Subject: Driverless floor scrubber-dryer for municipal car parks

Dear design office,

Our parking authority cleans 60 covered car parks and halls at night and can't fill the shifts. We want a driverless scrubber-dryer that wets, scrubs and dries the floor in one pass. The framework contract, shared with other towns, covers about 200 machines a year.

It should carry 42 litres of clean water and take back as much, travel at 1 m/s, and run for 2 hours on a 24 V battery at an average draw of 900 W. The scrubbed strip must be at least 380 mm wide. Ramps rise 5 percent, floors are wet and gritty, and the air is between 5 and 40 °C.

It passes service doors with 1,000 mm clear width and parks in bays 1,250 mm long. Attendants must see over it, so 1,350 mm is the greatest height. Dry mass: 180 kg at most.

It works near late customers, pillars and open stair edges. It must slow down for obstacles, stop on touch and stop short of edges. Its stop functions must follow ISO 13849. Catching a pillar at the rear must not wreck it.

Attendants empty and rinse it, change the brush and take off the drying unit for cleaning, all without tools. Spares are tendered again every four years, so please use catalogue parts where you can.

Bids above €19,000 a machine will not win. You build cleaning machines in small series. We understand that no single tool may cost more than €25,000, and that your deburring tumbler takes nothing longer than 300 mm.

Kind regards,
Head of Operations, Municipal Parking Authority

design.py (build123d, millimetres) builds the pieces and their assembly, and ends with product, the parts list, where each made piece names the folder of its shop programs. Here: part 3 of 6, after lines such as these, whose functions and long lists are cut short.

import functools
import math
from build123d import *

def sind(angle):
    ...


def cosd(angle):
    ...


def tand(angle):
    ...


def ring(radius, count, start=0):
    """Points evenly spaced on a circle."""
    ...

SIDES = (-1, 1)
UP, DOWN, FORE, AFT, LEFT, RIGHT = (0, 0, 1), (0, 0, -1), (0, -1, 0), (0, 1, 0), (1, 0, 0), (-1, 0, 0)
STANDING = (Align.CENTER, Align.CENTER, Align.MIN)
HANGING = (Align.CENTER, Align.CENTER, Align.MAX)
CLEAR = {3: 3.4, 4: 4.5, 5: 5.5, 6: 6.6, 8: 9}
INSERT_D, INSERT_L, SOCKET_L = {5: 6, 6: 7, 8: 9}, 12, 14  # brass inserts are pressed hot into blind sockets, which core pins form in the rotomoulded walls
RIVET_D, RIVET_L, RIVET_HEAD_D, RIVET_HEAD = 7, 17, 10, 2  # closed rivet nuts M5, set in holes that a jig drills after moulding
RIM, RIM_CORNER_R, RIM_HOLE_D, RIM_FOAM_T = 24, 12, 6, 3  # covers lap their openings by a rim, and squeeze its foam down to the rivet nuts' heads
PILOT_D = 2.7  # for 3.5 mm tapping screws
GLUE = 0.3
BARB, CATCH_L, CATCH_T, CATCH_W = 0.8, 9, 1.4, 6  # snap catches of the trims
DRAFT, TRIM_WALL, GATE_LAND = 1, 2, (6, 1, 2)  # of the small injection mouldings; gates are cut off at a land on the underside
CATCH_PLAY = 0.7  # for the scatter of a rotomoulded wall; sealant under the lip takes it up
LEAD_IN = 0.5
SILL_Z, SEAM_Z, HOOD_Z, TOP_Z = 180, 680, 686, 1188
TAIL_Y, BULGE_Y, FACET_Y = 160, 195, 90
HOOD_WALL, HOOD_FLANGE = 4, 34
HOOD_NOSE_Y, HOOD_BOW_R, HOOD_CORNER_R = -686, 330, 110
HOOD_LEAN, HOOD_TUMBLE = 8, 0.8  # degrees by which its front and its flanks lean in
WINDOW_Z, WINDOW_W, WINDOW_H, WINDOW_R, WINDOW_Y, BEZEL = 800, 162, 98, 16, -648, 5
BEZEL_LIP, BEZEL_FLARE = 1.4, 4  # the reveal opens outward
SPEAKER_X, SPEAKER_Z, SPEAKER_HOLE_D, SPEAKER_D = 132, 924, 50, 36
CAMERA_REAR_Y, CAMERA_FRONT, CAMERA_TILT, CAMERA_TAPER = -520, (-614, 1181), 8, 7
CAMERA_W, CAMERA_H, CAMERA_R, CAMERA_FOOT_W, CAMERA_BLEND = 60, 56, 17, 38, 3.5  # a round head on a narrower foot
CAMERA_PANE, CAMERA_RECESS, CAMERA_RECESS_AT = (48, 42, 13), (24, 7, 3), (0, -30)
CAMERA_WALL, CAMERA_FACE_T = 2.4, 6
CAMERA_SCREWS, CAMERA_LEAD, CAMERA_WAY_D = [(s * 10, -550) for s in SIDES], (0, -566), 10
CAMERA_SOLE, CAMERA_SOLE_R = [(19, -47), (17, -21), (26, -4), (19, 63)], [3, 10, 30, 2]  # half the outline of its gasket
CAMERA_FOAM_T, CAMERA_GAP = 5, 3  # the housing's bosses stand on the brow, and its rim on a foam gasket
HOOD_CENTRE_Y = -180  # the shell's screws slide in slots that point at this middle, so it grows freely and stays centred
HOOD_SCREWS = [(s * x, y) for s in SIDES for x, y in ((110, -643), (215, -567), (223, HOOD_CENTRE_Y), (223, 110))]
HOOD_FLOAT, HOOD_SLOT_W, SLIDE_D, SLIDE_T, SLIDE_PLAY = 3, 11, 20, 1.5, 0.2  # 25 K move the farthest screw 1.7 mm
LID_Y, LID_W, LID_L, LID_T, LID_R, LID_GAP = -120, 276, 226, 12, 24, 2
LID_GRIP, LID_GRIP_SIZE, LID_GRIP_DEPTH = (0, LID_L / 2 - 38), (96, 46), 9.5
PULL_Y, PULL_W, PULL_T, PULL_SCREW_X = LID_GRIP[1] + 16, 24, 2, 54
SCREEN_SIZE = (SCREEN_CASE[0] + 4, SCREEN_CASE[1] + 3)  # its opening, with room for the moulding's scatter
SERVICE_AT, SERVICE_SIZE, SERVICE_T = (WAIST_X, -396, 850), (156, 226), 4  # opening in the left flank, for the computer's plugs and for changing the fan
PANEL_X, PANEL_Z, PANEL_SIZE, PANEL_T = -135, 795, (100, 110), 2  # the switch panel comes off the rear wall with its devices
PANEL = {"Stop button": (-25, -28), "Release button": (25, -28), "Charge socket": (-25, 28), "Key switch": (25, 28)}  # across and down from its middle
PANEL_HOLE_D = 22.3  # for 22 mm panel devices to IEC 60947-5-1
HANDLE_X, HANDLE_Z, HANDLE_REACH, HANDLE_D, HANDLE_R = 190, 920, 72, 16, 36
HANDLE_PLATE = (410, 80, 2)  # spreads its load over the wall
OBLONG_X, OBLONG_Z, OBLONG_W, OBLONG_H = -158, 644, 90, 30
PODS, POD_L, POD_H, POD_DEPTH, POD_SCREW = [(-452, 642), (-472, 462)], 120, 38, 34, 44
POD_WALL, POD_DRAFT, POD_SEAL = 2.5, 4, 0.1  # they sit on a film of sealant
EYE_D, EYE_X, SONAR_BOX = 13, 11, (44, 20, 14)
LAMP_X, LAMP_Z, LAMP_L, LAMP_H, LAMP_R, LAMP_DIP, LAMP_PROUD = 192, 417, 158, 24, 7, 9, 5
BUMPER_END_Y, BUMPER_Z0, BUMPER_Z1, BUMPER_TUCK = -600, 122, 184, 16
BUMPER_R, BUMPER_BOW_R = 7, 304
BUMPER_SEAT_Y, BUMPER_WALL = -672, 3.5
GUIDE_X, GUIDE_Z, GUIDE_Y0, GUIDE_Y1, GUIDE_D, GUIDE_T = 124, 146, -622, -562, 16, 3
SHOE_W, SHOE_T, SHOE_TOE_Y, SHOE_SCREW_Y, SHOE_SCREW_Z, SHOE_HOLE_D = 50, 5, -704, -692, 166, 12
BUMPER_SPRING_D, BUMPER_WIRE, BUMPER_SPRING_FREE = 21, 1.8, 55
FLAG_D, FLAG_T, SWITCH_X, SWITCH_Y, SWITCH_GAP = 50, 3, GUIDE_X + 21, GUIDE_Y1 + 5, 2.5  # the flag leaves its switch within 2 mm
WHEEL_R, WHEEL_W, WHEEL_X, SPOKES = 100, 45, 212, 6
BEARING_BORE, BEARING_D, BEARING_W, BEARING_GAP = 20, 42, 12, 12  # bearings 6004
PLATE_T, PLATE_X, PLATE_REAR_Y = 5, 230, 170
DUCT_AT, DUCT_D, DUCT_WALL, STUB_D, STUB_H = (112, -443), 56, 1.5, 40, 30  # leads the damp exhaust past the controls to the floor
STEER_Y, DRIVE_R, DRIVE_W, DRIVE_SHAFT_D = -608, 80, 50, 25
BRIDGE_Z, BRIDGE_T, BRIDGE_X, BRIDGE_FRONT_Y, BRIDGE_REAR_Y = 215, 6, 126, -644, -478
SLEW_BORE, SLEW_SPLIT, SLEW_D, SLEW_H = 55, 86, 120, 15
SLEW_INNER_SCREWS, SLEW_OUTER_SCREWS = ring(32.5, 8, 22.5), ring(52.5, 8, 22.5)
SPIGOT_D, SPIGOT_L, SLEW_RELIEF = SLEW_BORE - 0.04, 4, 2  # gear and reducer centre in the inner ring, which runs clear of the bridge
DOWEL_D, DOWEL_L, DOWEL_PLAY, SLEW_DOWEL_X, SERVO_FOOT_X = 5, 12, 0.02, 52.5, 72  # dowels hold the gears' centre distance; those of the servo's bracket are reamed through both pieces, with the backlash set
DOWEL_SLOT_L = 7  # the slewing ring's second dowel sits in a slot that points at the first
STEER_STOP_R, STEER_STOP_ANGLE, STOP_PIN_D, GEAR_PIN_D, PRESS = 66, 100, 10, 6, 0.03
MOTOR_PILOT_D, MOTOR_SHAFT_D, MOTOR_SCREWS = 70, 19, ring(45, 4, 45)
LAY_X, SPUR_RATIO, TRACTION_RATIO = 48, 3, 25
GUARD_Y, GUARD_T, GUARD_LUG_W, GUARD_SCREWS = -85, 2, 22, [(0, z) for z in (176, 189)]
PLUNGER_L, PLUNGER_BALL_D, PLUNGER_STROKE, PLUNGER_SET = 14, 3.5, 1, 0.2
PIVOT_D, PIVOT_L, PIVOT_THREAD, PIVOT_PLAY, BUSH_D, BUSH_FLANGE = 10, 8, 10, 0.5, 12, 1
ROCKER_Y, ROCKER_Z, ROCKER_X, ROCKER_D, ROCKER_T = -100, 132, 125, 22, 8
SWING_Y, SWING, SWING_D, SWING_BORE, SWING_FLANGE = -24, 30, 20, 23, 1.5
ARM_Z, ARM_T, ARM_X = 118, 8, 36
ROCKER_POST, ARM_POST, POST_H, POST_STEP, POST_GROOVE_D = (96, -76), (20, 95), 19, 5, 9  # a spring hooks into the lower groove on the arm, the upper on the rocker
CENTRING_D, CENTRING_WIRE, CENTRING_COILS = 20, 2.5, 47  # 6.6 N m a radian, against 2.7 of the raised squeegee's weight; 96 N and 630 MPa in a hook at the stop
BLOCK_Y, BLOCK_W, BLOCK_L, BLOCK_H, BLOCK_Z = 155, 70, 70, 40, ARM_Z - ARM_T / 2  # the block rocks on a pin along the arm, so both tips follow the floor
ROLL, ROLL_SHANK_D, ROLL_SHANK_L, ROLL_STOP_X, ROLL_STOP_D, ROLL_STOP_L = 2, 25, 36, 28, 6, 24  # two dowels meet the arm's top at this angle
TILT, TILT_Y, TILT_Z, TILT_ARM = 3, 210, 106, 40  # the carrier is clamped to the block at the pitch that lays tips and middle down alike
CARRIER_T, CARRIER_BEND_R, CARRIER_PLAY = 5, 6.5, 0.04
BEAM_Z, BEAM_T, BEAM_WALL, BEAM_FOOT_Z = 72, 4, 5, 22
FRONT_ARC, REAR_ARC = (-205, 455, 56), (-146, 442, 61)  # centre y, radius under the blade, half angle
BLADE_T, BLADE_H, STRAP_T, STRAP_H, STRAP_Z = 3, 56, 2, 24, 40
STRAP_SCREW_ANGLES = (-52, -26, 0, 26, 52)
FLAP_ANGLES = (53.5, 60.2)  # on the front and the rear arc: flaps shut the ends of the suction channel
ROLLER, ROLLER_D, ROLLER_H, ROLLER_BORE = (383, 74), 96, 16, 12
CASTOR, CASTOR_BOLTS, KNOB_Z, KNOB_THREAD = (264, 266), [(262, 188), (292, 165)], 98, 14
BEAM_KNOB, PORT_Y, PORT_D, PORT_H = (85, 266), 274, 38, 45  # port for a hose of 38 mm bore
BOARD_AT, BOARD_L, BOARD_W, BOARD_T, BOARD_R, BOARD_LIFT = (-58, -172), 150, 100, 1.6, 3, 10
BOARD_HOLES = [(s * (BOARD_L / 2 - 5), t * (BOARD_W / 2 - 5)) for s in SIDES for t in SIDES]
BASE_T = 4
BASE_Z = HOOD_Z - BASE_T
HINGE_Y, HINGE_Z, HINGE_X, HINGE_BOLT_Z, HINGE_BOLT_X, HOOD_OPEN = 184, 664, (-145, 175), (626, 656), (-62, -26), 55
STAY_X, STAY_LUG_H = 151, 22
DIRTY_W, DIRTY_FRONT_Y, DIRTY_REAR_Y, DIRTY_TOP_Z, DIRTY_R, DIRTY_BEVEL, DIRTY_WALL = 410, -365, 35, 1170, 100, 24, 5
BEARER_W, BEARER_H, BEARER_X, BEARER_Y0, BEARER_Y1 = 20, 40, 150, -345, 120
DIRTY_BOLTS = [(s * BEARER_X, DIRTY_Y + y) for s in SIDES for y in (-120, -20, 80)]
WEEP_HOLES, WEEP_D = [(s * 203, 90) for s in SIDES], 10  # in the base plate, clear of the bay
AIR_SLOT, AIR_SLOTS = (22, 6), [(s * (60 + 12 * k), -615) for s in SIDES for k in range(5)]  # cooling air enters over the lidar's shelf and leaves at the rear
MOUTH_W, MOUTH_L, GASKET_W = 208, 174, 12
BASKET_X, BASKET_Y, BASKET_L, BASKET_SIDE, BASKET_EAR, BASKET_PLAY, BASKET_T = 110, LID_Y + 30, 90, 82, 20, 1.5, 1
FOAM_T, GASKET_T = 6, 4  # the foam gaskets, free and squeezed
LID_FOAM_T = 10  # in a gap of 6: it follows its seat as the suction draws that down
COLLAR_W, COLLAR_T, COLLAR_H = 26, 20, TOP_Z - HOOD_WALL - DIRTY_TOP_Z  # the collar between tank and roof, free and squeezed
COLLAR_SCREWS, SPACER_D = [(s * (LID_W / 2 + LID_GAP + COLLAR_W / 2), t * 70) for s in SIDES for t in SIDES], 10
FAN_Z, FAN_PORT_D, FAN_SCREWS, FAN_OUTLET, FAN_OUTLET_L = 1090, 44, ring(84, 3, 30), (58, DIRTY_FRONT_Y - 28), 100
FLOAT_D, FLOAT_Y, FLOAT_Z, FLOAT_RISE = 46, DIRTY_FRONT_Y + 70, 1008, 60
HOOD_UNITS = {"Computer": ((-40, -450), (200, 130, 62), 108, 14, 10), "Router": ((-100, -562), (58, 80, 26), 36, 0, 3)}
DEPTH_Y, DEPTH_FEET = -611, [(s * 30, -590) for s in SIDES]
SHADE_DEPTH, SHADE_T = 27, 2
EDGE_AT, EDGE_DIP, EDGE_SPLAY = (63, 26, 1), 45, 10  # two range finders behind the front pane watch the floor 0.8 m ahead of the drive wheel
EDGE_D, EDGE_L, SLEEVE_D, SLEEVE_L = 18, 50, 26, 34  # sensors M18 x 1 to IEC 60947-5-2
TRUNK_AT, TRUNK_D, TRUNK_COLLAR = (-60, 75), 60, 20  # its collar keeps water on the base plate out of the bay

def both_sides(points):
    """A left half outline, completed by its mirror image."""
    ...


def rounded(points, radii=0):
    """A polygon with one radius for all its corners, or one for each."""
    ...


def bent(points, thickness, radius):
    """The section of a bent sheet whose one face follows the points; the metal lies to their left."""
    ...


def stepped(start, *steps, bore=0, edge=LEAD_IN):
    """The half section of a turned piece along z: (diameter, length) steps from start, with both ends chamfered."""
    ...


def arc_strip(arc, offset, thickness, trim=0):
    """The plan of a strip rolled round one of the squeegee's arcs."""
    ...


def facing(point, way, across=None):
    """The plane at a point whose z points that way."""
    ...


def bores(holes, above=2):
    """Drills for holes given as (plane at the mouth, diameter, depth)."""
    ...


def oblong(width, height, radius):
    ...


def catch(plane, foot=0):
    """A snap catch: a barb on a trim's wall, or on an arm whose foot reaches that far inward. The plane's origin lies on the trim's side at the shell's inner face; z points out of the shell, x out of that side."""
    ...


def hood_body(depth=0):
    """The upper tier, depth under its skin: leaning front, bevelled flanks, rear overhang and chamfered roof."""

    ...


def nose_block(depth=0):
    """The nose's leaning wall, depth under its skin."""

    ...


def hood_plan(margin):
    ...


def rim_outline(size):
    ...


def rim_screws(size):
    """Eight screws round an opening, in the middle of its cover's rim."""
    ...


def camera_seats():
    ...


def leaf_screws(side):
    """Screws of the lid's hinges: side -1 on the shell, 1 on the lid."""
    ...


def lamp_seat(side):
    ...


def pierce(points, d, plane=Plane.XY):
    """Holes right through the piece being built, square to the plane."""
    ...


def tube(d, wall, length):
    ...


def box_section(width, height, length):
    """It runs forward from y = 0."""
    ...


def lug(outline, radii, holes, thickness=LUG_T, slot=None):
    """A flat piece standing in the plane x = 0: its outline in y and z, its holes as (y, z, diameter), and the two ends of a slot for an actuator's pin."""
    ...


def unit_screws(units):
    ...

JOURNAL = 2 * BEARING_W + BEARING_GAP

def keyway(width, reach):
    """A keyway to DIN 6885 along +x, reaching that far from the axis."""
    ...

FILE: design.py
def roll_stop_seats():
    rise = (ARM_T / 2 + ROLL_STOP_D / 2 + ROLL_STOP_X * sind(ROLL)) / cosd(ROLL)
    return [facing((s * ROLL_STOP_X, BLOCK_Y, BLOCK_Z + rise), FORE) for s in SIDES]


def tilt_seats():
    """On each side of the block, the screw that the carrier pivots on and the one in its slot."""
    return [facing((s * BLOCK_W / 2, y, TILT_Z), (s, 0, 0)) for s in SIDES for y in (TILT_Y, TILT_Y - TILT_ARM)]


TILT_THREAD = 16


def make_roll_block():
    with BuildPart() as block:
        with Locations(facing((0, BLOCK_Y, BLOCK_Z), AFT)):
            Box(BLOCK_W, BLOCK_H, BLOCK_L, align=STANDING)
        add(pierce([(0, BLOCK_Z)], SWING_BORE, Plane.XZ), mode=Mode.SUBTRACT)
        chamfer(block.edges().filter_by(GeomType.CIRCLE), LEAD_IN)
        add(bores([(plane, ROLL_STOP_D - PRESS, BLOCK_L) for plane in roll_stop_seats()]), mode=Mode.SUBTRACT)
        add(bores([(plane, 8, TILT_THREAD) for plane in tilt_seats()]), mode=Mode.SUBTRACT)
    return block.part


def make_beam_carrier():
    """Its cheeks are clamped to the roll block. Its slots are open to the rear: a beam that hooks a post pulls out together with the knobs."""
    half, top, rear = BLOCK_W / 2 + CARRIER_PLAY + CARRIER_T, TILT_Z + 16, BLOCK_Y + BLOCK_L
    neck, (x, y) = half - CARRIER_T - CARRIER_BEND_R, BEAM_KNOB
    with BuildPart() as carrier:
        with BuildSketch(Plane.XY.offset(BEAM_Z)):
            add(rounded(both_sides([(neck, rear), (neck, rear + 6), (x + 22, y - 22), (x + 22, y + 20)]), [0, 3, 12, 12, 12, 12, 3, 0]))
            with Locations((0, PORT_Y + 20)):
                SlotCenterToCenter(40, PORT_D + 14, rotation=90, mode=Mode.SUBTRACT)
            with Locations(*[(s * x, y + 20) for s in SIDES]):
                SlotCenterToCenter(40, CLEAR[8], rotation=90, mode=Mode.SUBTRACT)
        extrude(amount=CARRIER_T)
        extrude(Plane.XZ.offset(-rear) * bent([(-half, top), (-half, BEAM_Z), (half, BEAM_Z), (half, top)], CARRIER_T, CARRIER_BEND_R), amount=BLOCK_L, dir=FORE)
        add(pierce([(TILT_Y, TILT_Z)], 8.2, Plane.YZ), mode=Mode.SUBTRACT)
        with BuildSketch(Plane.YZ):
            SlotArc(Edge.make_circle(TILT_ARM, Plane((TILT_Y, TILT_Z, 0)), 180 - TILT, 180 + TILT), 8.4)
        extrude(amount=half, both=True, mode=Mode.SUBTRACT)
    return carrier.part


def make_spring_post():
    with BuildPart() as post:
        revolve(stepped(-8, (8, 6), (6.2, 2), (14, POST_H - 1.5), *[(POST_GROOVE_D, 3), (14, POST_STEP - 3)] * 2), Axis.Z)
    return post.part


def centring_ends(side):
    """Where a centring spring hooks on the rocker and on the arm."""
    return Vector(side * ROCKER_POST[0], ROCKER_POST[1], ROCKER_Z + ROCKER_T / 2 + POST_H + POST_STEP), Vector(side * ARM_POST[0], ARM_POST[1], ARM_Z + POST_H)


HOOK = POST_GROOVE_D / 2 + CENTRING_WIRE  # a hook reaches so far past its post's axis
CENTRING_L = (centring_ends(1)[1] - centring_ends(1)[0]).length + 2 * HOOK


def make_centring_spring():
    with BuildPart() as spring:
        revolve(stepped(0, (CENTRING_D, CENTRING_L), bore=CENTRING_D - 2 * CENTRING_WIRE, edge=0), Axis.Z)
    return spring.part


def arc_point(arc, angle, offset=0):
    centre, radius, _ = arc
    return (radius + offset) * sind(angle), centre + (radius + offset) * cosd(angle)


def strap_seats(arc, offset):
    """Planes of the strap screws at that offset from an arc; they face away from the beam."""
    way = 1 if arc == REAR_ARC else -1
    return [facing((*arc_point(arc, a, way * offset), STRAP_Z), (way * sind(a), way * cosd(a), 0)) for a in STRAP_SCREW_ANGLES]


def make_beam_plate():
    with BuildPart() as plate:
        with BuildSketch(Plane.XY.offset(BEAM_Z - BEAM_T)):
            with BuildLine():
                ends = [[arc_point(arc, s * (arc[2] + 0.7), offset) for s in (-1, 0, 1)] for arc, offset in ((FRONT_ARC, -7), (REAR_ARC, 7))]
                for points in ends:
                    ThreePointArc(*points)
                for k in (0, 2):
                    Line(ends[0][k], ends[1][k])
            make_face()
            for s in SIDES:
                with Locations((s * ROLLER[0], ROLLER[1])):
                    Circle(22)
            with Locations((0, PORT_Y)):
                Circle(PORT_D / 2 - 1.5, mode=Mode.SUBTRACT)
        extrude(amount=BEAM_T)
        add(pierce([(s * BEAM_KNOB[0], BEAM_KNOB[1]) for s in SIDES], CLEAR[8]), mode=Mode.SUBTRACT)
        add(pierce(both_sides(CASTOR_BOLTS), 6), mode=Mode.SUBTRACT)
        add(pierce([(s * ROLLER[0], ROLLER[1]) for s in SIDES], 8.2), mode=Mode.SUBTRACT)
    return plate.part


def make_castor_bracket():
    """The left one; the right one is the same, turned over."""
    with BuildPart() as bracket:
        with BuildSketch():
            Polygon(CASTOR, *CASTOR_BOLTS, align=None)
            offset(amount=12)
        extrude(amount=BEAM_T / 2, both=True)
        add(pierce([CASTOR], 8) + pierce(CASTOR_BOLTS, CLEAR[6]), mode=Mode.SUBTRACT)
    return bracket.part

def rolled_strip(arc, offset, thickness, z0, z1, hole, trim=0):
    """A strip that lies that far outside (+) or inside (-) the blade's seat, with the straps' holes."""
    start = offset if arc == REAR_ARC else -offset - thickness
    with BuildPart(mode=Mode.PRIVATE) as strip:
        extrude(Plane.XY.offset(z0) * arc_strip(arc, start, thickness, trim), amount=z1 - z0, dir=UP)
        add(bores([(plane, hole, thickness + 1) for plane in strap_seats(arc, offset + thickness)]), mode=Mode.SUBTRACT)
    return strip.part


def make_front_wall():
    return rolled_strip(FRONT_ARC, -BEAM_WALL, BEAM_WALL, BEAM_FOOT_Z, BEAM_Z - BEAM_T, 5)


def make_rear_wall():
    return rolled_strip(REAR_ARC, -BEAM_WALL, BEAM_WALL, BEAM_FOOT_Z, BEAM_Z - BEAM_T, 5)


def make_front_blade():
    with BuildPart() as blade:
        add(rolled_strip(FRONT_ARC, 0, BLADE_T, 0, BLADE_H, CLEAR[5]))
        with Locations(*[Location((*arc_point(FRONT_ARC, a), 0), -a) for a in range(-42, 43, 12)]):
            Box(6, 20, 10, align=STANDING, mode=Mode.SUBTRACT)  # notches let the slurry in
    return blade.part


def make_rear_blade():
    return rolled_strip(REAR_ARC, 0, BLADE_T, 0, BLADE_H, CLEAR[5])


def make_front_strap():
    return rolled_strip(FRONT_ARC, BLADE_T, STRAP_T, STRAP_Z - STRAP_H / 2, STRAP_Z + STRAP_H / 2, CLEAR[5], 0.5)


def make_rear_strap():
    return rolled_strip(REAR_ARC, BLADE_T, STRAP_T, STRAP_Z - STRAP_H / 2, STRAP_Z + STRAP_H / 2, CLEAR[5], 0.5)


def flap_ends(side):
    """Where an end flap meets the front and the rear wall."""
    return Vector(arc_point(FRONT_ARC, side * FLAP_ANGLES[0], BEAM_WALL)), Vector(arc_point(REAR_ARC, side * FLAP_ANGLES[1], -BEAM_WALL))


def make_end_flap():
    """It is a little wider than the channel; y is its height over the floor."""
    front, rear = flap_ends(1)
    half = round((rear - front).length / 2 + 0.4, 1)
    with BuildPart() as flap:
        extrude(rounded(both_sides([(half + BEAM_WALL, 2), (half + BEAM_WALL, BEAM_FOOT_Z), (half, BEAM_FOOT_Z), (half, BEAM_Z - BEAM_T)])), amount=BLADE_T / 2, both=True)
    return flap.part


def make_hose_port():
    return tube(PORT_D, 1.5, PORT_H)


ROLLER_SEAT, ROLLER_HUB, ROLLER_HOLES, ROLLER_HOLE_D = 2, 11, ring(22, 6, 30), 7
ROLLER_TOP = ROLLER_SEAT + ROLLER_HUB + 0.3


def make_roller_stub():
    """z = 0 stands on the beam; a dome nut clamps the roller's washer on its shoulder."""
    with BuildPart() as stub:
        revolve(stepped(-3, (8, 3), (20, ROLLER_SEAT), (ROLLER_BORE - 0.2, ROLLER_TOP - ROLLER_SEAT), (4.6, 1.5), (6, 6.5)), Axis.Z)
    return stub.part


def make_guard_roller():
    with BuildPart() as roller:
        revolve(stepped(0, (ROLLER_D, 7), (ROLLER_D - 3, 2), (ROLLER_D, ROLLER_H - 9), edge=1.5), Axis.Z)
        with Locations((0, 0, ROLLER_H)):
            CounterBoreHole(ROLLER_BORE / 2, 29, ROLLER_H - ROLLER_HUB)
        add(pierce(ROLLER_HOLES, ROLLER_HOLE_D), mode=Mode.SUBTRACT)
    return roller.part


# ---------------------------------------------------------------- bumper and hinge
SHOE_Y = BUMPER_SEAT_Y + SHOE_T
BUMPER_SPRING_L = GUIDE_Y0 - SHOE_Y


def make_bumper_shoe():
    """The bumper stands on its foot and bears on its back, which meets the chassis at the end of the travel."""
    with BuildPart() as shoe:
        extrude(Plane.YZ * bent([(BUMPER_SEAT_Y, SILL_Z), (BUMPER_SEAT_Y, BUMPER_Z0), (SHOE_TOE_Y, BUMPER_Z0)], SHOE_T, BUMPER_R - 0.5), amount=SHOE_W / 2, both=True)
        fillet(shoe.edges().filter_by(Axis.Z).group_by(Axis.Y)[0], 8)
        add(pierce([(0, SHOE_SCREW_Y)], CLEAR[6]), mode=Mode.SUBTRACT)
        add(pierce([(0, SHOE_SCREW_Z)], CLEAR[6], Plane.XZ), mode=Mode.SUBTRACT)
        add(pierce([(0, GUIDE_Z)], SHOE_HOLE_D + 0.2, Plane.XZ), mode=Mode.SUBTRACT)
    return shoe.part


def make_bumper_pin():
    """z = 0 stands on its shoe; the groove takes a clip DIN 6799 size 12, and the end the flag."""
    shank, length = GUIDE_Y1 - SHOE_Y, SWITCH_Y + SWITCH_GAP - SHOE_Y
    with BuildPart() as pin:
        revolve(stepped(-3, (SHOE_HOLE_D, 3), (GUIDE_D - 0.1, shank), (12, 1.4), (GUIDE_D - 0.1, length - shank - 1.4)), Axis.Z)
        with Locations((0, 0, length)):
            Hole(3, 13)
    return pin.part


def make_switch_flag():
    with BuildPart() as flag:
        Cylinder(FLAG_D / 2, FLAG_T, align=STANDING)
        Hole(CLEAR[6] / 2)
    return flag.part


def make_bumper_spring():
    with BuildPart() as spring:
        revolve(stepped(0, (BUMPER_SPRING_D, BUMPER_SPRING_L), bore=BUMPER_SPRING_D - 2 * BUMPER_WIRE, edge=0), Axis.Z)
    return spring.part


def make_hinge_bracket():
    """x = 0 is the face of its ear."""
    low, high = HINGE_BOLT_Z[0] - 16, HINGE_Z + 10
    with BuildPart() as bracket:
        extrude(Plane.XY.offset(low) * bent([(HINGE_BOLT_X[0] - 14, TAIL_Y), (0, TAIL_Y), (0, HINGE_Y + 13)], PLATE_T, 6.5), amount=high - low)
        add(pierce([(x, z) for x in HINGE_BOLT_X for z in HINGE_BOLT_Z], CLEAR[8], Plane.XZ), mode=Mode.SUBTRACT)
        add(pierce([(HINGE_Y, HINGE_Z)], 8, Plane.YZ), mode=Mode.SUBTRACT)
    return bracket.part


def make_hinge_lug():
    top = BASE_Z - HINGE_Z
    return lug([(-14, -14), (14, -14), (14, top), (-14, top)], [12, 12, 0, 0], [(0, 0, BUSH_D)])


def make_stay_lug():
    """Each stay has one that hangs under the upper tier, and one that stands on the chassis."""
    return lug([(-13, -13), (13, -13), (24, STAY_LUG_H), (-24, STAY_LUG_H)], [10, 10, 0, 0], [(0, 0, 8)])


# ---------------------------------------------------------------- upper tier
def make_base_plate():
    with BuildPart() as plate:
        with BuildSketch(Plane.XY.offset(BASE_Z)):
            add(hood_plan(8))
            with Locations(*[(x + 5, TAIL_Y + 10) for x in HINGE_X]):
                RectangleRounded(44, 60, 6)
            with Locations(TRUNK_AT):
                Circle(TRUNK_D / 2, mode=Mode.SUBTRACT)
            with Locations(DUCT_AT):
                Circle(STUB_D / 2 - DUCT_WALL, mode=Mode.SUBTRACT)
            with Locations(*WEEP_HOLES):
                Circle(WEEP_D / 2, mode=Mode.SUBTRACT)
            with Locations(*AIR_SLOTS):
                SlotOverall(*AIR_SLOT, rotation=90, mode=Mode.SUBTRACT)
            with Locations(*[Location((x, y, 0), math.degrees(math.atan2(y - HOOD_CENTRE_Y, x))) for x, y in HOOD_SCREWS]):
                SlotCenterToCenter(2 * HOOD_FLOAT, HOOD_SLOT_W, mode=Mode.SUBTRACT)
        extrude(amount=BASE_T)
        add(pierce(DIRTY_BOLTS, CLEAR[8]), mode=Mode.SUBTRACT)  # for M6, with room for the moulding's scatter
        add(pierce(base_screws(), 4), mode=Mode.SUBTRACT)
    return plate.part


SLIDE_L = BASE_T - RIVET_HEAD + SLIDE_PLAY


def make_slide_bush():
    """z = 0 bears on a rivet nut's head, which leaves its flange free to slide under the base plate."""
    with BuildPart() as bush:
        revolve(stepped(0, (RIVET_HEAD_D, SLIDE_L), (SLIDE_D, SLIDE_T), edge=0), Axis.Z)
        Hole(CLEAR[5] / 2)
    return bush.part


def make_tank_bearer():
    """Stiffens the base plate, and lifts the recovery tank over its gutter."""
    with BuildPart() as bearer:
        add(box_section(BEARER_W, BEARER_H, BEARER_Y1 - BEARER_Y0))
        add(pierce(bearer_holes(), CLEAR[8]), mode=Mode.SUBTRACT)
    return bearer.part


def bearer_holes():
    return [(0, y - BEARER_Y1) for x, y in DIRTY_BOLTS if x > 0]


def base_screws():
    return unit_screws(HOOD_UNITS) + DEPTH_FEET


DEPTH_SCREW_X = 22.5


def make_depth_bracket():
    with BuildPart() as bracket:
        extrude(Plane.YZ * bent([(DEPTH_Y, WINDOW_Z + 14), (DEPTH_Y, HOOD_Z), (DEPTH_Y + 34, HOOD_Z)], 3, 3), amount=42, both=True)
        add(pierce(DEPTH_FEET, CLEAR[4]), mode=Mode.SUBTRACT)
        add(pierce([(s * DEPTH_SCREW_X, WINDOW_Z) for s in SIDES], CLEAR[4], Plane.XZ), mode=Mode.SUBTRACT)
        add(pierce([(0, WINDOW_Z)], 20, Plane.XZ), mode=Mode.SUBTRACT)
    return bracket.part


def edge_seats():
    """The middles of the edge sensors in the camera's shade; z points along their beams."""
    x, y, z = EDGE_AT
    return [facing((s * x, y, z), (s * sind(EDGE_SPLAY), -tand(EDGE_DIP), cosd(EDGE_SPLAY))) for s in SIDES]


def make_camera_shade():
    """Keeps stray light off the back of the front pane, and aims the edge sensors; z = 0 lies on the bracket."""
    with BuildPart() as shade:
        extrude(oblong(WINDOW_W + 2 * SHADE_T, WINDOW_H + 2 * SHADE_T, WINDOW_R + SHADE_T), amount=SHADE_DEPTH)
        extrude(Plane.XY.offset(SHADE_T) * oblong(WINDOW_W, WINDOW_H, WINDOW_R), amount=SHADE_DEPTH, mode=Mode.SUBTRACT)
        with Locations(*edge_seats()):
            Cylinder(SLEEVE_D / 2, SLEEVE_L)
            Cylinder(EDGE_D / 2 + 0.2, SLEEVE_L, mode=Mode.SUBTRACT)
        add(pierce([(s * DEPTH_SCREW_X, 0) for s in SIDES], CLEAR[4]), mode=Mode.SUBTRACT)
        add(pierce([(0, 0)], 12), mode=Mode.SUBTRACT)
    return shade.part


def make_tank_lid():
    """z = 0 is its top."""
    with BuildPart() as lid:
        extrude(oblong(LID_W, LID_L, LID_R), amount=-LID_T)
        with BuildSketch(), Locations(LID_GRIP):
            SlotOverall(*LID_GRIP_SIZE)
        extrude(amount=-LID_GRIP_DEPTH, mode=Mode.SUBTRACT)
        add(bores(lid_holes()), mode=Mode.SUBTRACT)
    return lid.part


def lid_holes():
    """For hinges and pull; blind, as they lie inside the gasket."""
    spots = [(x, y - LID_Y) for x, y in leaf_screws(1)] + [(s * PULL_SCREW_X, PULL_Y) for s in SIDES]
    return [(facing((x, y, 0), UP), PILOT_D, LID_T - 2) for x, y in spots]


def make_lid_pull():
    """Bridges half of the lid's recess, for the fingers to hook under."""
    with BuildPart() as pull:
        extrude(oblong(2 * PULL_SCREW_X + 16, PULL_W, 6), amount=PULL_T)
        add(pierce(pair(PULL_SCREW_X), 4), mode=Mode.SUBTRACT)
    return pull.part


def make_mouth_collar():
    """Shuts the gap between tank and roof, so that spilt water runs into the tank. The spacers in its holes set the lid's hinges over their gasket's seat."""
    with BuildPart() as collar:
        with BuildSketch():
            for margin, mode in ((LID_GAP + COLLAR_W, Mode.ADD), (LID_GAP, Mode.SUBTRACT)):
                RectangleRounded(LID_W + 2 * margin, LID_L + 2 * margin, LID_R + margin, mode=mode)
            with Locations(*COLLAR_SCREWS, *[(x, y - LID_Y) for x, y in leaf_screws(-1)]):
                Circle(SPACER_D / 2 + 2.5, mode=Mode.SUBTRACT)
        extrude(amount=COLLAR_T)
    return collar.part


def make_lid_gasket():
    with BuildPart() as gasket:
        with BuildSketch():
            RectangleRounded(LID_W - 2, LID_L - 2, LID_R - 1)
            RectangleRounded(LID_W - 2 - 2 * GASKET_W, LID_L - 2 - 2 * GASKET_W, LID_R - 1 - GASKET_W, mode=Mode.SUBTRACT)
        extrude(amount=LID_FOAM_T)  # the suction draws the lid down on it
    return gasket.part


def make_fan_gasket():
    with BuildPart() as gasket:
        Cylinder(70, FOAM_T, align=STANDING)
        Hole(FAN_PORT_D / 2 + 8)
    return gasket.part


def make_duct_gasket():
    with BuildPart() as gasket:
        Cylinder(DUCT_D / 2 + 8, FOAM_T, align=STANDING)
        Hole(STUB_D / 2)
    return gasket.part


def rim_gasket(size):
    with BuildPart(mode=Mode.PRIVATE) as gasket:
        with BuildSketch():
            add(rim_outline(size))
            RectangleRounded(*size, 6, mode=Mode.SUBTRACT)
            with Locations(*rim_screws(size)):
                Circle(RIVET_HEAD_D / 2 + 0.5, mode=Mode.SUBTRACT)
        extrude(amount=RIM_FOAM_T)
    return gasket.part


def make_screen_gasket():
    return rim_gasket(SCREEN_SIZE)


def make_service_gasket():
    return rim_gasket(SERVICE_SIZE)


def make_panel_gasket():
    return rim_gasket(PANEL_SIZE)


def make_service_cover():
    """z = 0 is its outside."""
    with BuildPart() as cover:
        extrude(rim_outline(SERVICE_SIZE), amount=-SERVICE_T)
        add(pierce(rim_screws(SERVICE_SIZE), RIM_HOLE_D), mode=Mode.SUBTRACT)
    return cover.part


def make_switch_panel():
    """z = 0 is its outside."""
    with BuildPart() as panel:
        extrude(rim_outline(PANEL_SIZE), amount=-PANEL_T)
        add(pierce(rim_screws(PANEL_SIZE), RIM_HOLE_D), mode=Mode.SUBTRACT)
        add(pierce(PANEL.values(), PANEL_HOLE_D), mode=Mode.SUBTRACT)
    return panel.part


def make_debris_tray():
    """Hangs in the tank's mouth under the inlet pipe, whose jet breaks on its tall front wall; z = 0 lies on the rim."""
    half, deep, wall = BASKET_X, 130, 40
    with BuildPart() as tray:
        extrude(Plane.XZ * bent([(-half - 12, 0), (-half, 0), (-half, -deep), (half, -deep), (half, 0), (half + 12, 0)], BASKET_T, BASKET_T), amount=BASKET_SIDE / 2, both=True)
        extrude(Plane.XZ * bent([(half, -30), (half, 0), (half + 12, 0)], BASKET_T, BASKET_T), amount=BASKET_SIDE / 2 + BASKET_EAR)
        extrude(Plane.YZ * bent([(-BASKET_L / 2, -16), (-BASKET_L / 2, -deep), (BASKET_L / 2, -deep), (BASKET_L / 2, wall - deep)], BASKET_T, BASKET_T), amount=MOUTH_W / 2 - 2, both=True)
        with BuildSketch(), GridLocations(14, 0, 14, 1):
            SlotOverall(BASKET_L - 30, 3, rotation=90)
        extrude(amount=-deep - 1, mode=Mode.SUBTRACT)
    return tray.part


CAGE_BORE, CAGE_WALL, CAGE_WINDOW, CAGE_TOP_Z, SEAT_D = FLOAT_D + 2, 3, 31, FAN_Z + 30, 34
SEAT_Z = FLOAT_Z + FLOAT_RISE + math.sqrt(FLOAT_D ** 2 - SEAT_D ** 2) / 2
CAGE_PIN_Z = FLOAT_Z - FLOAT_D / 2 - 2
GRILLE_AT, GRILLE_PITCH, GRILLE_BAR = 12, 9, 1.6  # bars in the spigot keep fingers and rags out of the fan


def make_float_cage():
    """Four bars guide the ball, and are open right up to the seat: at the level switch, 25 litres of air a second lose 55 Pa over a ball that 130 Pa would lift."""
    outside, foot = CAGE_BORE / 2 + CAGE_WALL, CAGE_PIN_Z - 8
    port, reach = facing((0, DIRTY_FRONT_Y, FAN_Z), AFT), FLOAT_Y - DIRTY_FRONT_Y
    with BuildPart() as cage:
        revolve(Pos(0, FLOAT_Y) * stepped(foot, (2 * outside, SEAT_Z - foot), bore=CAGE_BORE, edge=0), Axis((0, FLOAT_Y, 0), UP))
        with Locations((0, FLOAT_Y, SEAT_Z)), PolarLocations(outside, 4):
            Box(outside, CAGE_WINDOW, SEAT_Z - CAGE_PIN_Z - 8, align=HANGING, mode=Mode.SUBTRACT)
        with Locations(port):
            with Locations((0, 0, DIRTY_WALL + CATCH_PLAY)):
                Cylinder(FAN_PORT_D / 2 + 4, 3, align=STANDING)
            Cone(FAN_PORT_D / 2 - 0.4, FAN_PORT_D / 2 + 0.45, 2.5, align=HANGING)
        for wall, mode in ((0, Mode.ADD), (CAGE_WALL, Mode.SUBTRACT)):  # the head over the seat, and its spigot to the fan
            with BuildSketch(Plane.XY.offset(SEAT_Z + wall)), Locations((0, FLOAT_Y + outside + 1 - wall)):
                RectangleRounded(2 * (outside + 1 - wall), reach + outside - 11 - 2 * wall, 12 - wall, align=(Align.CENTER, Align.MAX))
            extrude(amount=CAGE_TOP_Z - SEAT_Z - 2 * wall, mode=mode)
            with Locations(port.offset(-wall)):
                Cylinder(FAN_PORT_D / 2 - wall, reach - outside - 8, align=STANDING, mode=mode)
        with Locations(port.offset(GRILLE_AT)), GridLocations(GRILLE_PITCH, 0, 3, 1):
            Box(GRILLE_BAR, FAN_PORT_D - 2 * CAGE_WALL + 0.4, 4)
        with Locations((0, FLOAT_Y, SEAT_Z)):
            Cylinder(SEAT_D / 2, CAGE_WALL, align=STANDING, mode=Mode.SUBTRACT)
        add(pierce([(FLOAT_Y, CAGE_PIN_Z)], 4.3, Plane.YZ), mode=Mode.SUBTRACT)
    return cage.part


def make_handle():
    """Its feet stand on y = 0."""
    with BuildPart() as handle:
        with BuildLine() as path:
            FilletPolyline((-HANDLE_X, 0), (-HANDLE_X, HANDLE_REACH), (HANDLE_X, HANDLE_REACH), (HANDLE_X, 0), radius=HANDLE_R)
        with BuildSketch(facing((-HANDLE_X, 0, 0), AFT)):
            Circle(HANDLE_D / 2)
        sweep(path=path.line)
        add(bores([(facing((s * HANDLE_X, 0, 0), FORE), 8, 20) for s in SIDES]), mode=Mode.SUBTRACT)
    return handle.part


def make_handle_plate():
    length, height, thickness = HANDLE_PLATE
    with BuildPart() as plate:
        extrude(oblong(length, height, 12), amount=thickness)
        add(pierce(pair(HANDLE_X), CLEAR[8]), mode=Mode.SUBTRACT)
    return plate.part


# ---------------------------------------------------------------- housings and windows of the sensors
PANE_T, PANE_LAP = 3, 2.5
PANE_SEAT = facing((0, WINDOW_Y, WINDOW_Z), FORE)


def shell_front(depth):
    """The upper tier, depth under its skin, about the front pane's seat."""
    return PANE_SEAT.location.inverse() * hood_body(depth)


def bezel_catches():
    """The places of the barbs, in the middle of the bezel's long walls, which give as it goes in."""
    heights = [s * (WINDOW_H / 2 + BEZEL - GLUE) for s in SIDES]
    return [facing((0, y, WINDOW_Y - HOOD_NOSE_Y - HOOD_WALL - CATCH_PLAY - (WINDOW_Z + y - HOOD_Z) * tand(HOOD_LEAN)), UP, (0, y, 0)) for y in heights]


def window_outline(margin):
    return oblong(WINDOW_W + 2 * margin, WINDOW_H + 2 * margin, WINDOW_R + margin)


def make_window_bezel():
    """Sets the flat pane back in the leaning front, which leaves a sill under it; z = 0 is the pane's seat."""
    reach, back = WINDOW_Y - HOOD_NOSE_Y, PANE_T + 1
    with BuildPart() as bezel:
        extrude(window_outline(BEZEL + 1.5), amount=reach, both=True)
        add(shell_front(-0.1), mode=Mode.SUBTRACT)
        extrude(Pos(0, 0, -back) * window_outline(BEZEL - GLUE - reach * tand(DRAFT / 2)), amount=reach, taper=-DRAFT / 2)
        add(shell_front(-BEZEL_LIP), mode=Mode.INTERSECT)
        add([catch(plane) for plane in bezel_catches()])
        extrude(window_outline(0), amount=reach, taper=-BEZEL_FLARE, mode=Mode.SUBTRACT)
        extrude(-window_outline(PANE_LAP), amount=back, taper=-DRAFT / 2, mode=Mode.SUBTRACT)
    return bezel.part


def pane(width, height, radius):
    with BuildPart(mode=Mode.PRIVATE) as piece:
        extrude(oblong(width - 2 * GLUE, height - 2 * GLUE, radius - GLUE), amount=-PANE_T)
    return piece.part


def make_front_pane():
    return pane(WINDOW_W + 2 * PANE_LAP, WINDOW_H + 2 * PANE_LAP, WINDOW_R + PANE_LAP)


def make_oblong_pane():
    return pane(OBLONG_W, OBLONG_H, OBLONG_H / 2)


DEPTH_CAMERA = (90, 25, 25)


def make_camera_holder():
    """Behind the slot wall's window; z = 0 lies on the wall."""
    length, height, depth = DEPTH_CAMERA
    with BuildPart() as holder:
        Box(length + 6, height + 6, depth + 3.2, align=HANGING)
        Box(length + 16, height + 18, 2, align=HANGING)
        Box(length + 0.6, height + 0.6, depth + 0.2, align=HANGING, mode=Mode.SUBTRACT)
        Hole(6)
    return holder.part


def pod_body(depth=0):
    """A pod's outside, depth under its skin, with the wells of its two screws."""
    with BuildPart(mode=Mode.PRIVATE) as body:
        extrude(oblong(POD_L - 2 * depth, POD_H - 2 * depth, 9 - depth), amount=POD_DEPTH - depth, taper=POD_DRAFT)
        fillet(body.edges().group_by(Axis.Z)[-1], 4 - depth)
        with Locations(*[(s * POD_SCREW, 0, POD_WALL - depth) for s in SIDES]):
            Cone(4 + depth, 4.6 + depth, POD_DEPTH, align=STANDING, mode=Mode.SUBTRACT)
    return body.part


def make_sonar_pod():
    """z = 0 lies on the nose's cheek."""
    with BuildPart() as pod:
        add(pod_body())
        add(pod_body(POD_WALL), mode=Mode.SUBTRACT)
        with Locations((0, -POD_H / 2)):
            Box(*GATE_LAND, align=(Align.CENTER, Align.MIN, Align.MIN))
        add(pierce([(s * EYE_X, 0) for s in SIDES], EYE_D), mode=Mode.SUBTRACT)
        add(pierce([(s * POD_SCREW, 0) for s in SIDES], CLEAR[4]), mode=Mode.SUBTRACT)
    return pod.part


def lamp_plane(side):
    """x runs along the lamp."""
    return Plane(lamp_seat(side).location * Rot(0, 0, side * LAMP_DIP))


def under_lamp(side, height):
    """The nose up to a height over its skin, about the lamp's plane."""
    return lamp_plane(side).location.inverse() * nose_block(-height)


def lamp_layer(side, margin, inner, outer):
    """A lamp's outline, less a margin, between two heights over the nose's skin."""
    with BuildPart(mode=Mode.PRIVATE) as layer:
        extrude(Pos(0, 0, LAMP_PROUD + 1) * -oblong(LAMP_L - 2 * margin, LAMP_H - 2 * margin, LAMP_R - margin), amount=LAMP_L / 3, taper=-DRAFT)
        add(under_lamp(side, outer), mode=Mode.INTERSECT)
        add(under_lamp(side, inner), mode=Mode.SUBTRACT)
    return layer.part


def lens_hollow(side):
    return lamp_layer(side, TRIM_WALL, -1, LAMP_PROUD - TRIM_WALL)


def lamp_lens(side):
    with BuildPart(mode=Mode.PRIVATE) as lens:
        add(lamp_layer(side, 0, POD_SEAL, LAMP_PROUD))
        add(lens_hollow(side), mode=Mode.SUBTRACT)
        with Locations((0, lens.part.bounding_box().min.Y, POD_SEAL)):
            Box(*GATE_LAND, align=(Align.CENTER, Align.MIN, Align.MIN))
    return lens.part


def make_left_lens():
    return lamp_lens(1)


def make_right_lens():
    return lamp_lens(-1)


CUP_LIP, CUP_SEAT, CUP_DEPTH = 1.2, 6, HOOD_WALL + CATCH_PLAY + CATCH_L + TRIM_WALL


def cup_mouth():
    """The funnel before the loudspeaker."""
    return Solid.make_cone(SPEAKER_D / 2 - TRIM_WALL, SPEAKER_HOLE_D / 2 - TRIM_WALL, CUP_SEAT, Plane.XY.offset(CUP_LIP - CUP_SEAT))


def make_speaker_cup():
    """z = 0 is the tangent plane of the shell."""
    r, bore = SPEAKER_HOLE_D / 2 - GLUE, SPEAKER_D / 2 + 0.1
    with BuildPart() as cup:
        revolve(Plane.XZ * rounded([(bore + (CUP_DEPTH - CUP_SEAT) * tand(DRAFT), -CUP_DEPTH), (bore + TRIM_WALL, -CUP_DEPTH), (bore + TRIM_WALL, CUP_LIP - CUP_SEAT), (r, -CUP_LIP),
                                    (r, 0), (r + TRIM_WALL, 0), (r + TRIM_WALL, CUP_LIP), (0, CUP_LIP), (0, -CUP_SEAT), (bore, -CUP_SEAT)],
                                   [0, 0, TRIM_WALL, 0, GLUE, 0, 0, 0, 0, TRIM_WALL / 2]), Axis.Z)
        Hole(SPEAKER_D / 2 - TRIM_WALL)
        add(cup_mouth(), mode=Mode.SUBTRACT)
        add([catch(facing((0, s * math.sqrt(r ** 2 - CATCH_W ** 2 / 4), -HOOD_WALL - CATCH_PLAY), UP, (0, s, 0)), r - bore - TRIM_WALL / 2) for s in SIDES])
    return cup.part


def camera_face():
    """The plane of the top camera's front, at the middle of its head; it looks a little down."""
    y, z = CAMERA_FRONT
    return facing((0, y + CAMERA_H / 2 * sind(CAMERA_TILT), z - CAMERA_H / 2 * cosd(CAMERA_TILT)), (0, -cosd(CAMERA_TILT), -sind(CAMERA_TILT)))


def camera_hood(depth=0):
    """Head and foot, depth under their skin. They narrow toward the roof, and their face is thicker than their walls."""
    with BuildPart(mode=Mode.PRIVATE) as body:
        for back in (depth * CAMERA_FACE_T / CAMERA_WALL, CAMERA_REAR_Y - CAMERA_FRONT[0] + CAMERA_WALL):
            less = 2 * (depth + back * tand(CAMERA_TAPER))
            with BuildSketch(camera_face().offset(-back)) as section:
                RectangleRounded(CAMERA_W - less, CAMERA_H - 2 * depth, CAMERA_R - depth)
                Rectangle(CAMERA_FOOT_W - less, CAMERA_H, align=(Align.CENTER, Align.MAX))
                fillet(section.vertices().group_by(Axis.Y)[1], 2 * CAMERA_BLEND + depth)
        loft(ruled=True)
        split(bisect_by=Plane.XZ.offset(depth - CAMERA_REAR_Y), keep=Keep.TOP)
        fillet(body.faces().sort_by(Axis.Y)[0].edges().sort_by(Axis.Z)[1:], CAMERA_BLEND - depth)
    return body.part


def make_camera_housing():
    *screws, lead = camera_seats()
    with BuildPart() as housing:
        add(camera_hood())
        add(camera_hood(CAMERA_WALL), mode=Mode.SUBTRACT)
        split(bisect_by=lead.offset(CAMERA_GAP), keep=Keep.TOP)
        with BuildPart():
            add(bores([(plane, 8, 5) for plane in screws], 60))
            add(camera_hood(1), mode=Mode.INTERSECT)
        add(hood_body(), mode=Mode.SUBTRACT)
        extrude(camera_face() * oblong(*CAMERA_PANE), amount=-PANE_T, mode=Mode.SUBTRACT)
        extrude(camera_face() * Pos(CAMERA_RECESS_AT) * oblong(*CAMERA_RECESS), amount=-2, mode=Mode.SUBTRACT)
        extrude(camera_face() * Face(Wire.make_circle(8 + GLUE)), amount=-CAMERA_FACE_T - 1, mode=Mode.SUBTRACT)
        add(bores([(plane.offset(12), PILOT_D, 14) for plane in screws], 0), mode=Mode.SUBTRACT)
    return housing.part


def make_camera_gasket():
    """Its origin lies on the lead's grommet, and y runs up the brow."""
    *screws, lead = camera_seats()
    with BuildPart() as gasket:
        with BuildSketch():
            add(rounded(both_sides(CAMERA_SOLE), CAMERA_SOLE_R + CAMERA_SOLE_R[::-1]))
            Circle(CAMERA_WAY_D / 2 + 3.5, mode=Mode.SUBTRACT)
            with Locations(*[tuple(round(v) for v in lead.to_local_coords(plane.origin))[:2] for plane in screws]):
                Circle(5, mode=Mode.SUBTRACT)
        extrude(amount=CAMERA_FOAM_T)
    return gasket.part


def make_camera_pane():
    return pane(*CAMERA_PANE)


def make_control_board():
    with BuildPart() as board:
        extrude(oblong(BOARD_L, BOARD_W, BOARD_R), amount=BOARD_T)
        add(pierce(BOARD_HOLES, 3.2), mode=Mode.SUBTRACT)
    return board.part


# ---------------------------------------------------------------- standard parts
def turned(start, *steps, bore=0, edge=0):
    with BuildPart(mode=Mode.PRIVATE) as piece:
        revolve(stepped(start, *steps, bore=bore, edge=edge), Axis.Z)
    return piece.part


def screw(d, length, head, socket, tip=0.6):
    """A screw with that half section of head and a hexagon socket."""
    top = head[-1][1]
    with BuildPart(mode=Mode.PRIVATE) as piece:
        revolve(Plane.XZ * rounded([(0, -length), (d / 2 - tip, -length), (d / 2, tip - length), (d / 2, 0), *head, (0, top)]), Axis.Z)
        with BuildSketch(Plane.XY.offset(top)):
            RegularPolygon(socket / 2, 6, major_radius=False)
        extrude(amount=-0.55 * top, mode=Mode.SUBTRACT)
    return piece.part


def make_cap_screw(d, length):
    r = {3: 2.75, 4: 3.5, 5: 4.25, 6: 5, 8: 6.5}[d]
    return screw(d, length, [(r, 0), (r, d - 0.4), (r - 0.4, d)], 0.8 * d)


def make_button_screw(d, length):
    r, top = {3: 2.85, 4: 3.8, 5: 4.75, 6: 5.25, 8: 7}[d], 0.55 * d
    return screw(d, length, [(r, 0), (r, 0.15 * top), (0.9 * r, 0.4 * top), (0.45 * r, top)], 0.6 * d)


def make_hex_screw(d, length, across, height):
    with BuildPart() as piece:
        with BuildSketch():
            RegularPolygon(across / 2, 6, major_radius=False)
        extrude(amount=height)
        Cylinder(d / 2, length, align=HANGING)
        chamfer(piece.edges().group_by(Axis.Z)[0], 0.6)
    return piece.part


def make_wing_screw():
    """M5 x 10; its wings lie along y."""
    with BuildPart() as piece:
        revolve(stepped(-10, (5, 10), (12, 18)), Axis.Z)
        extrude(Plane.YZ * rounded(both_sides([(4, 5), (15, 14), (15, 26), (3, 17)]), [0, 4, 4, 0, 0, 4, 4, 0]), amount=2.5, both=True)
    return piece.part


def make_tapping_screw(length):
    with BuildPart() as piece:
        revolve(Plane.XZ * rounded([(0, -length), (0.35, -length), (1.75, 2.8 - length), (1.75, 0), (3.3, 0), (3.3, 1.7), (2.25, 2.9), (0, 2.9)]), Axis.Z)
    return piece.part


def make_shoulder_screw():
    """z = 0 is its shoulder."""
    with BuildPart() as piece:
        revolve(stepped(-PIVOT_THREAD, (8, PIVOT_THREAD), (PIVOT_D - 0.05, PIVOT_L), (16, 6)), Axis.Z)
        with BuildSketch(Plane.XY.offset(PIVOT_L + 6)):
            RegularPolygon(2.5, 6, major_radius=False)
        extrude(amount=-4, mode=Mode.SUBTRACT)
    return piece.part


def make_nut(d, across, height, collar=0):
    with BuildPart() as nut:
        with BuildSketch():
            RegularPolygon(across / 2, 6, major_radius=False)
        extrude(amount=height)
        Cylinder(0.45 * across, height + collar, align=STANDING)
        Hole(d / 2)
    return nut.part

def make_dome_nut():
    """M6."""
    with BuildPart() as nut:
        add(make_nut(6, 10, 4.8, 2.7))
        with Locations((0, 0, 7.5)):
            Sphere(4.5, arc_size1=0, align=STANDING)
    return nut.part


def make_rivet_nut():
    """As set; z = 0 is under its head, and its bulge grips the shell's wall."""
    with BuildPart() as nut:
        revolve(stepped(-RIVET_L, (RIVET_D, RIVET_L - HOOD_WALL - 1.5), (RIVET_D + 4, 1.5), (RIVET_D, HOOD_WALL), (RIVET_HEAD_D, RIVET_HEAD), edge=0), Axis.Z)
        with Locations((0, 0, RIVET_HEAD)):
            Hole(2.5, RIVET_L)
    return nut.part


def make_clip(groove, outside, thickness):
    with BuildPart() as clip:
        with BuildSketch():
            Circle(outside / 2)
            Circle(groove / 2, mode=Mode.SUBTRACT)
            Polygon((0, 0), (outside, -0.6 * outside), (outside, 0.6 * outside), align=None, mode=Mode.SUBTRACT)
        extrude(amount=thickness)
    return clip.part


def make_dowel(d, length):
    return turned(0, (d, length), edge=0.6)


def make_insert(thread):
    return turned(-INSERT_L, (INSERT_D[thread], INSERT_L), bore=thread)


def make_ball_plunger():
    """z = 0 is the face that its ball stands out of."""
    with BuildPart() as plunger:
        revolve(stepped(-PLUNGER_L, (6, PLUNGER_L)), Axis.Z)
        with Locations((0, 0, PLUNGER_STROKE - PLUNGER_BALL_D / 2)):
            Sphere(PLUNGER_BALL_D / 2)
    return plunger.part


def make_bush(bore, outside, length, flange_d, flange):
    """z = 0 is under its flange."""
    return turned(-length, (outside, length), (flange_d, flange), bore=bore)


def make_grommet(hole, sheet, collar=0, bore=None):
    """z = 0 lies on the sheet."""
    return turned(-sheet - 2, (hole + 3, 2), (hole, sheet), (hole + 6, 2), *[(hole, collar)] * bool(collar), bore=bore or hole - 5)


def make_outer_ring():
    with BuildPart() as outer:
        revolve(stepped(0, (BEARING_D, BEARING_W), bore=27, edge=0), Axis.Z)
        for z in (0, BEARING_W):
            with Locations((0, 0, z)):
                Cylinder(18, 0.6, mode=Mode.SUBTRACT)
    return outer.part


def star_grip():
    with BuildSketch(mode=Mode.PRIVATE) as grip:
        Circle(21)
        with PolarLocations(22, 5):
            Circle(8, mode=Mode.SUBTRACT)
        fillet(grip.vertices(), 3)
    return grip.sketch.face()


def make_beam_knob():
    with BuildPart() as knob:
        Cylinder(9, 12, align=STANDING)
        extrude(Plane.XY.offset(10) * star_grip(), amount=12)
        Cylinder(4, 20, align=HANGING)
    return knob.part


def make_castor_knob():
    """Its tapped hub is waisted over a flared foot."""
    with BuildPart() as knob:
        revolve(Plane.XZ * rounded([(0, 0), (15, 0), (15, 2), (9, 8), (13, 16), (0, 16)], [0, 0, 0, 5, 0, 0]), Axis.Z)
        extrude(Plane.XY.offset(16) * star_grip(), amount=12)
        Cylinder(4, KNOB_THREAD + 1, align=STANDING, mode=Mode.SUBTRACT)
    return knob.part


def make_knurled_nut():
    with BuildPart() as nut:
        revolve(stepped(0, (20, 2), (30, 6), bore=8), Axis.Z)
        with Locations((0, 0, 2)), PolarLocations(15.3, 24):
            Cylinder(1, 6, align=STANDING, mode=Mode.SUBTRACT)
    return nut.part


# ---------------------------------------------------------------- bought wheels and drives
RIM_R = 78


def make_wheel_rim():
    """z = 0 is the inner bearing's face."""
    with BuildPart() as rim:
        revolve(stepped(0, (2 * RIM_R, WHEEL_W - 4), bore=2 * RIM_R - 12, edge=1), Axis.Z)
        Cylinder(27, JOURNAL, align=STANDING)
        with Locations((0, 0, 6)), PolarLocations(49, SPOKES, 15):
            Box(50, 10, JOURNAL - 8, align=STANDING)
        revolve(stepped(0, (BEARING_D - 0.06, BEARING_W), (37, BEARING_GAP), (BEARING_D - 0.06, BEARING_W), edge=0), Axis.Z, mode=Mode.SUBTRACT)
    return rim.part


def make_wheel_tyre():
    with BuildPart() as tyre:
        revolve(Plane.XZ * rounded([(RIM_R, -2), (WHEEL_R, -2), (WHEEL_R, WHEEL_W - 2), (RIM_R, WHEEL_W - 2)], [2, 13, 13, 2]), Axis.Z)
    return tyre.part


def make_drive_wheel():
    half = DRIVE_W / 2
    with BuildPart() as wheel:
        section = [(DRIVE_SHAFT_D / 2, half), (24, half), (28, 10), (58, 10), (62, half), (DRIVE_R, half)]
        revolve(Plane.XZ * rounded([*[(r, -z) for r, z in section], *section[::-1]], [0] * 5 + [6, 6] + [0] * 5), Axis.Z)
        add(keyway(8, 15.8), mode=Mode.SUBTRACT)
    return wheel.part


SLEW_Z = BRIDGE_Z - SLEW_H
SPUR_Z, SPUR_W = 172, 12
SPUR_R = LAY_X / (1 + SPUR_RATIO)


def keyed(d, z0, z1, width):
    """A shaft's key along +x, which stands as high as DIN 6885 has it."""
    return Solid.make_box(d / 2 + 0.4 * width, width - 0.04, z1 - z0, Plane((0, 0.02 - width / 2, z0)))


def reducer_trains(play):
    gap, end = 20 * play, 10 * play
    first = turned(SPUR_Z - end, (2 * SPUR_R - 0.4 + gap, SPUR_W + end - play), (30 + play, 3), (36 + gap, 6 + 2 * play), (30 + play, 31))
    lay = Pos(LAY_X, 0) * turned(DRIVE_R + 30 - end, (12 + gap, 18), (14 + play, SPUR_Z - DRIVE_R - 48), (2 * (LAY_X - SPUR_R) - 0.4 + gap, SPUR_W + 2 * end))
    half = DRIVE_W / 2
    out = turned(1 - half, (DRIVE_SHAFT_D + play, DRIVE_W - 1), (32 + play, 9 - end), (90 + gap, 7 + 2 * end), (20 + play, 22))
    return first, lay, facing((0, 0, DRIVE_R), LEFT, DOWN).location * out


def make_reducer_housing():
    side = DRIVE_W / 2 + 4
    with BuildPart() as housing:
        with BuildSketch(Plane.XY.offset(168)):
            with Locations((LAY_X / 2, 0)):
                SlotCenterToCenter(LAY_X, 80)
            Rectangle(GUARD_LUG_W, -GUARD_Y, align=(Align.CENTER, Align.MAX))
        extrude(amount=SLEW_Z - 172)
        revolve(stepped(SLEW_Z - 5, (80, 5), (SPIGOT_D, SPIGOT_L)), Axis.Z)
        with BuildSketch(Plane.YZ.offset(side)), Locations((0, DRIVE_R)):
            Circle(52)
            Rectangle(60, 90, align=(Align.CENTER, Align.MIN))
        extrude(amount=39)
        add(list(reducer_trains(0.05)), mode=Mode.SUBTRACT)
        add(bores([(facing((x, y, SLEW_Z), UP), 5, 11) for x, y in SLEW_INNER_SCREWS]), mode=Mode.SUBTRACT)
        add(bores([(facing((x, GUARD_Y, z), FORE), 5, 12) for x, z in GUARD_SCREWS]), mode=Mode.SUBTRACT)
    return housing.part


def make_reducer_input():
    with BuildPart() as shaft:
        add(reducer_trains(0)[0])
        with Locations((0, 0, SLEW_Z + 4)):
            Cylinder(MOTOR_SHAFT_D / 2, 40, align=STANDING, mode=Mode.SUBTRACT)
        add(keyed(MOTOR_SHAFT_D, SLEW_Z + 4, 260, 6.04), mode=Mode.SUBTRACT)
    return shaft.part


def make_reducer_output():
    axle = facing((0, 0, DRIVE_R), LEFT, DOWN)
    with BuildPart() as shaft:
        add(reducer_trains(0)[2])
        add(axle.location * keyed(DRIVE_SHAFT_D, -18, 18, 8))
        add(bores([(facing((1 - DRIVE_W / 2, 0, DRIVE_R), RIGHT), 8, 20)]), mode=Mode.SUBTRACT)
    return shaft.part


def make_slew_ring(outer):
    with BuildPart() as race:
        revolve(stepped(0, (SLEW_D, SLEW_H), bore=SLEW_SPLIT) if outer else stepped(0, (SLEW_SPLIT - 0.05, SLEW_H), bore=SLEW_BORE), Axis.Z)
        add(pierce(SLEW_OUTER_SCREWS, 5) if outer else pierce(SLEW_INNER_SCREWS, CLEAR[5]), mode=Mode.SUBTRACT)
        if outer:
            with BuildSketch():
                with Locations((-SLEW_DOWEL_X, 0)):
                    Circle((DOWEL_D + DOWEL_PLAY) / 2)
                with Locations((SLEW_DOWEL_X, 0)):
                    SlotOverall(DOWEL_SLOT_L, DOWEL_D + DOWEL_PLAY)
            extrude(amount=SLEW_H, mode=Mode.SUBTRACT)
    return race.part


MOTOR_L, BRAKE_L, ENCODER_L = 112, 40, 26
RELEASE_R, RELEASE_Z, RELEASE_T, RELEASE_TURN, RELEASE_SWITCH_X = 58, 10, 6, 30, 44


def make_traction_motor():
    """80 mm frame; z = 0 is its flange."""
    with BuildPart() as motor:
        extrude(oblong(80, 80, 8), amount=MOTOR_L)
        with Locations(*[(x * 1.15, y * 1.15, 8) for x, y in MOTOR_SCREWS]):
            Cylinder(13, MOTOR_L, align=STANDING, mode=Mode.SUBTRACT)
        Cylinder(MOTOR_PILOT_D / 2 - 0.03, 3, align=HANGING)
        add(pierce(MOTOR_SCREWS, CLEAR[6]), mode=Mode.SUBTRACT)
        revolve(stepped(-3, (20.05, 23), (45, 70), (15.05, MOTOR_L - 90), edge=0), Axis.Z, mode=Mode.SUBTRACT)
    return motor.part
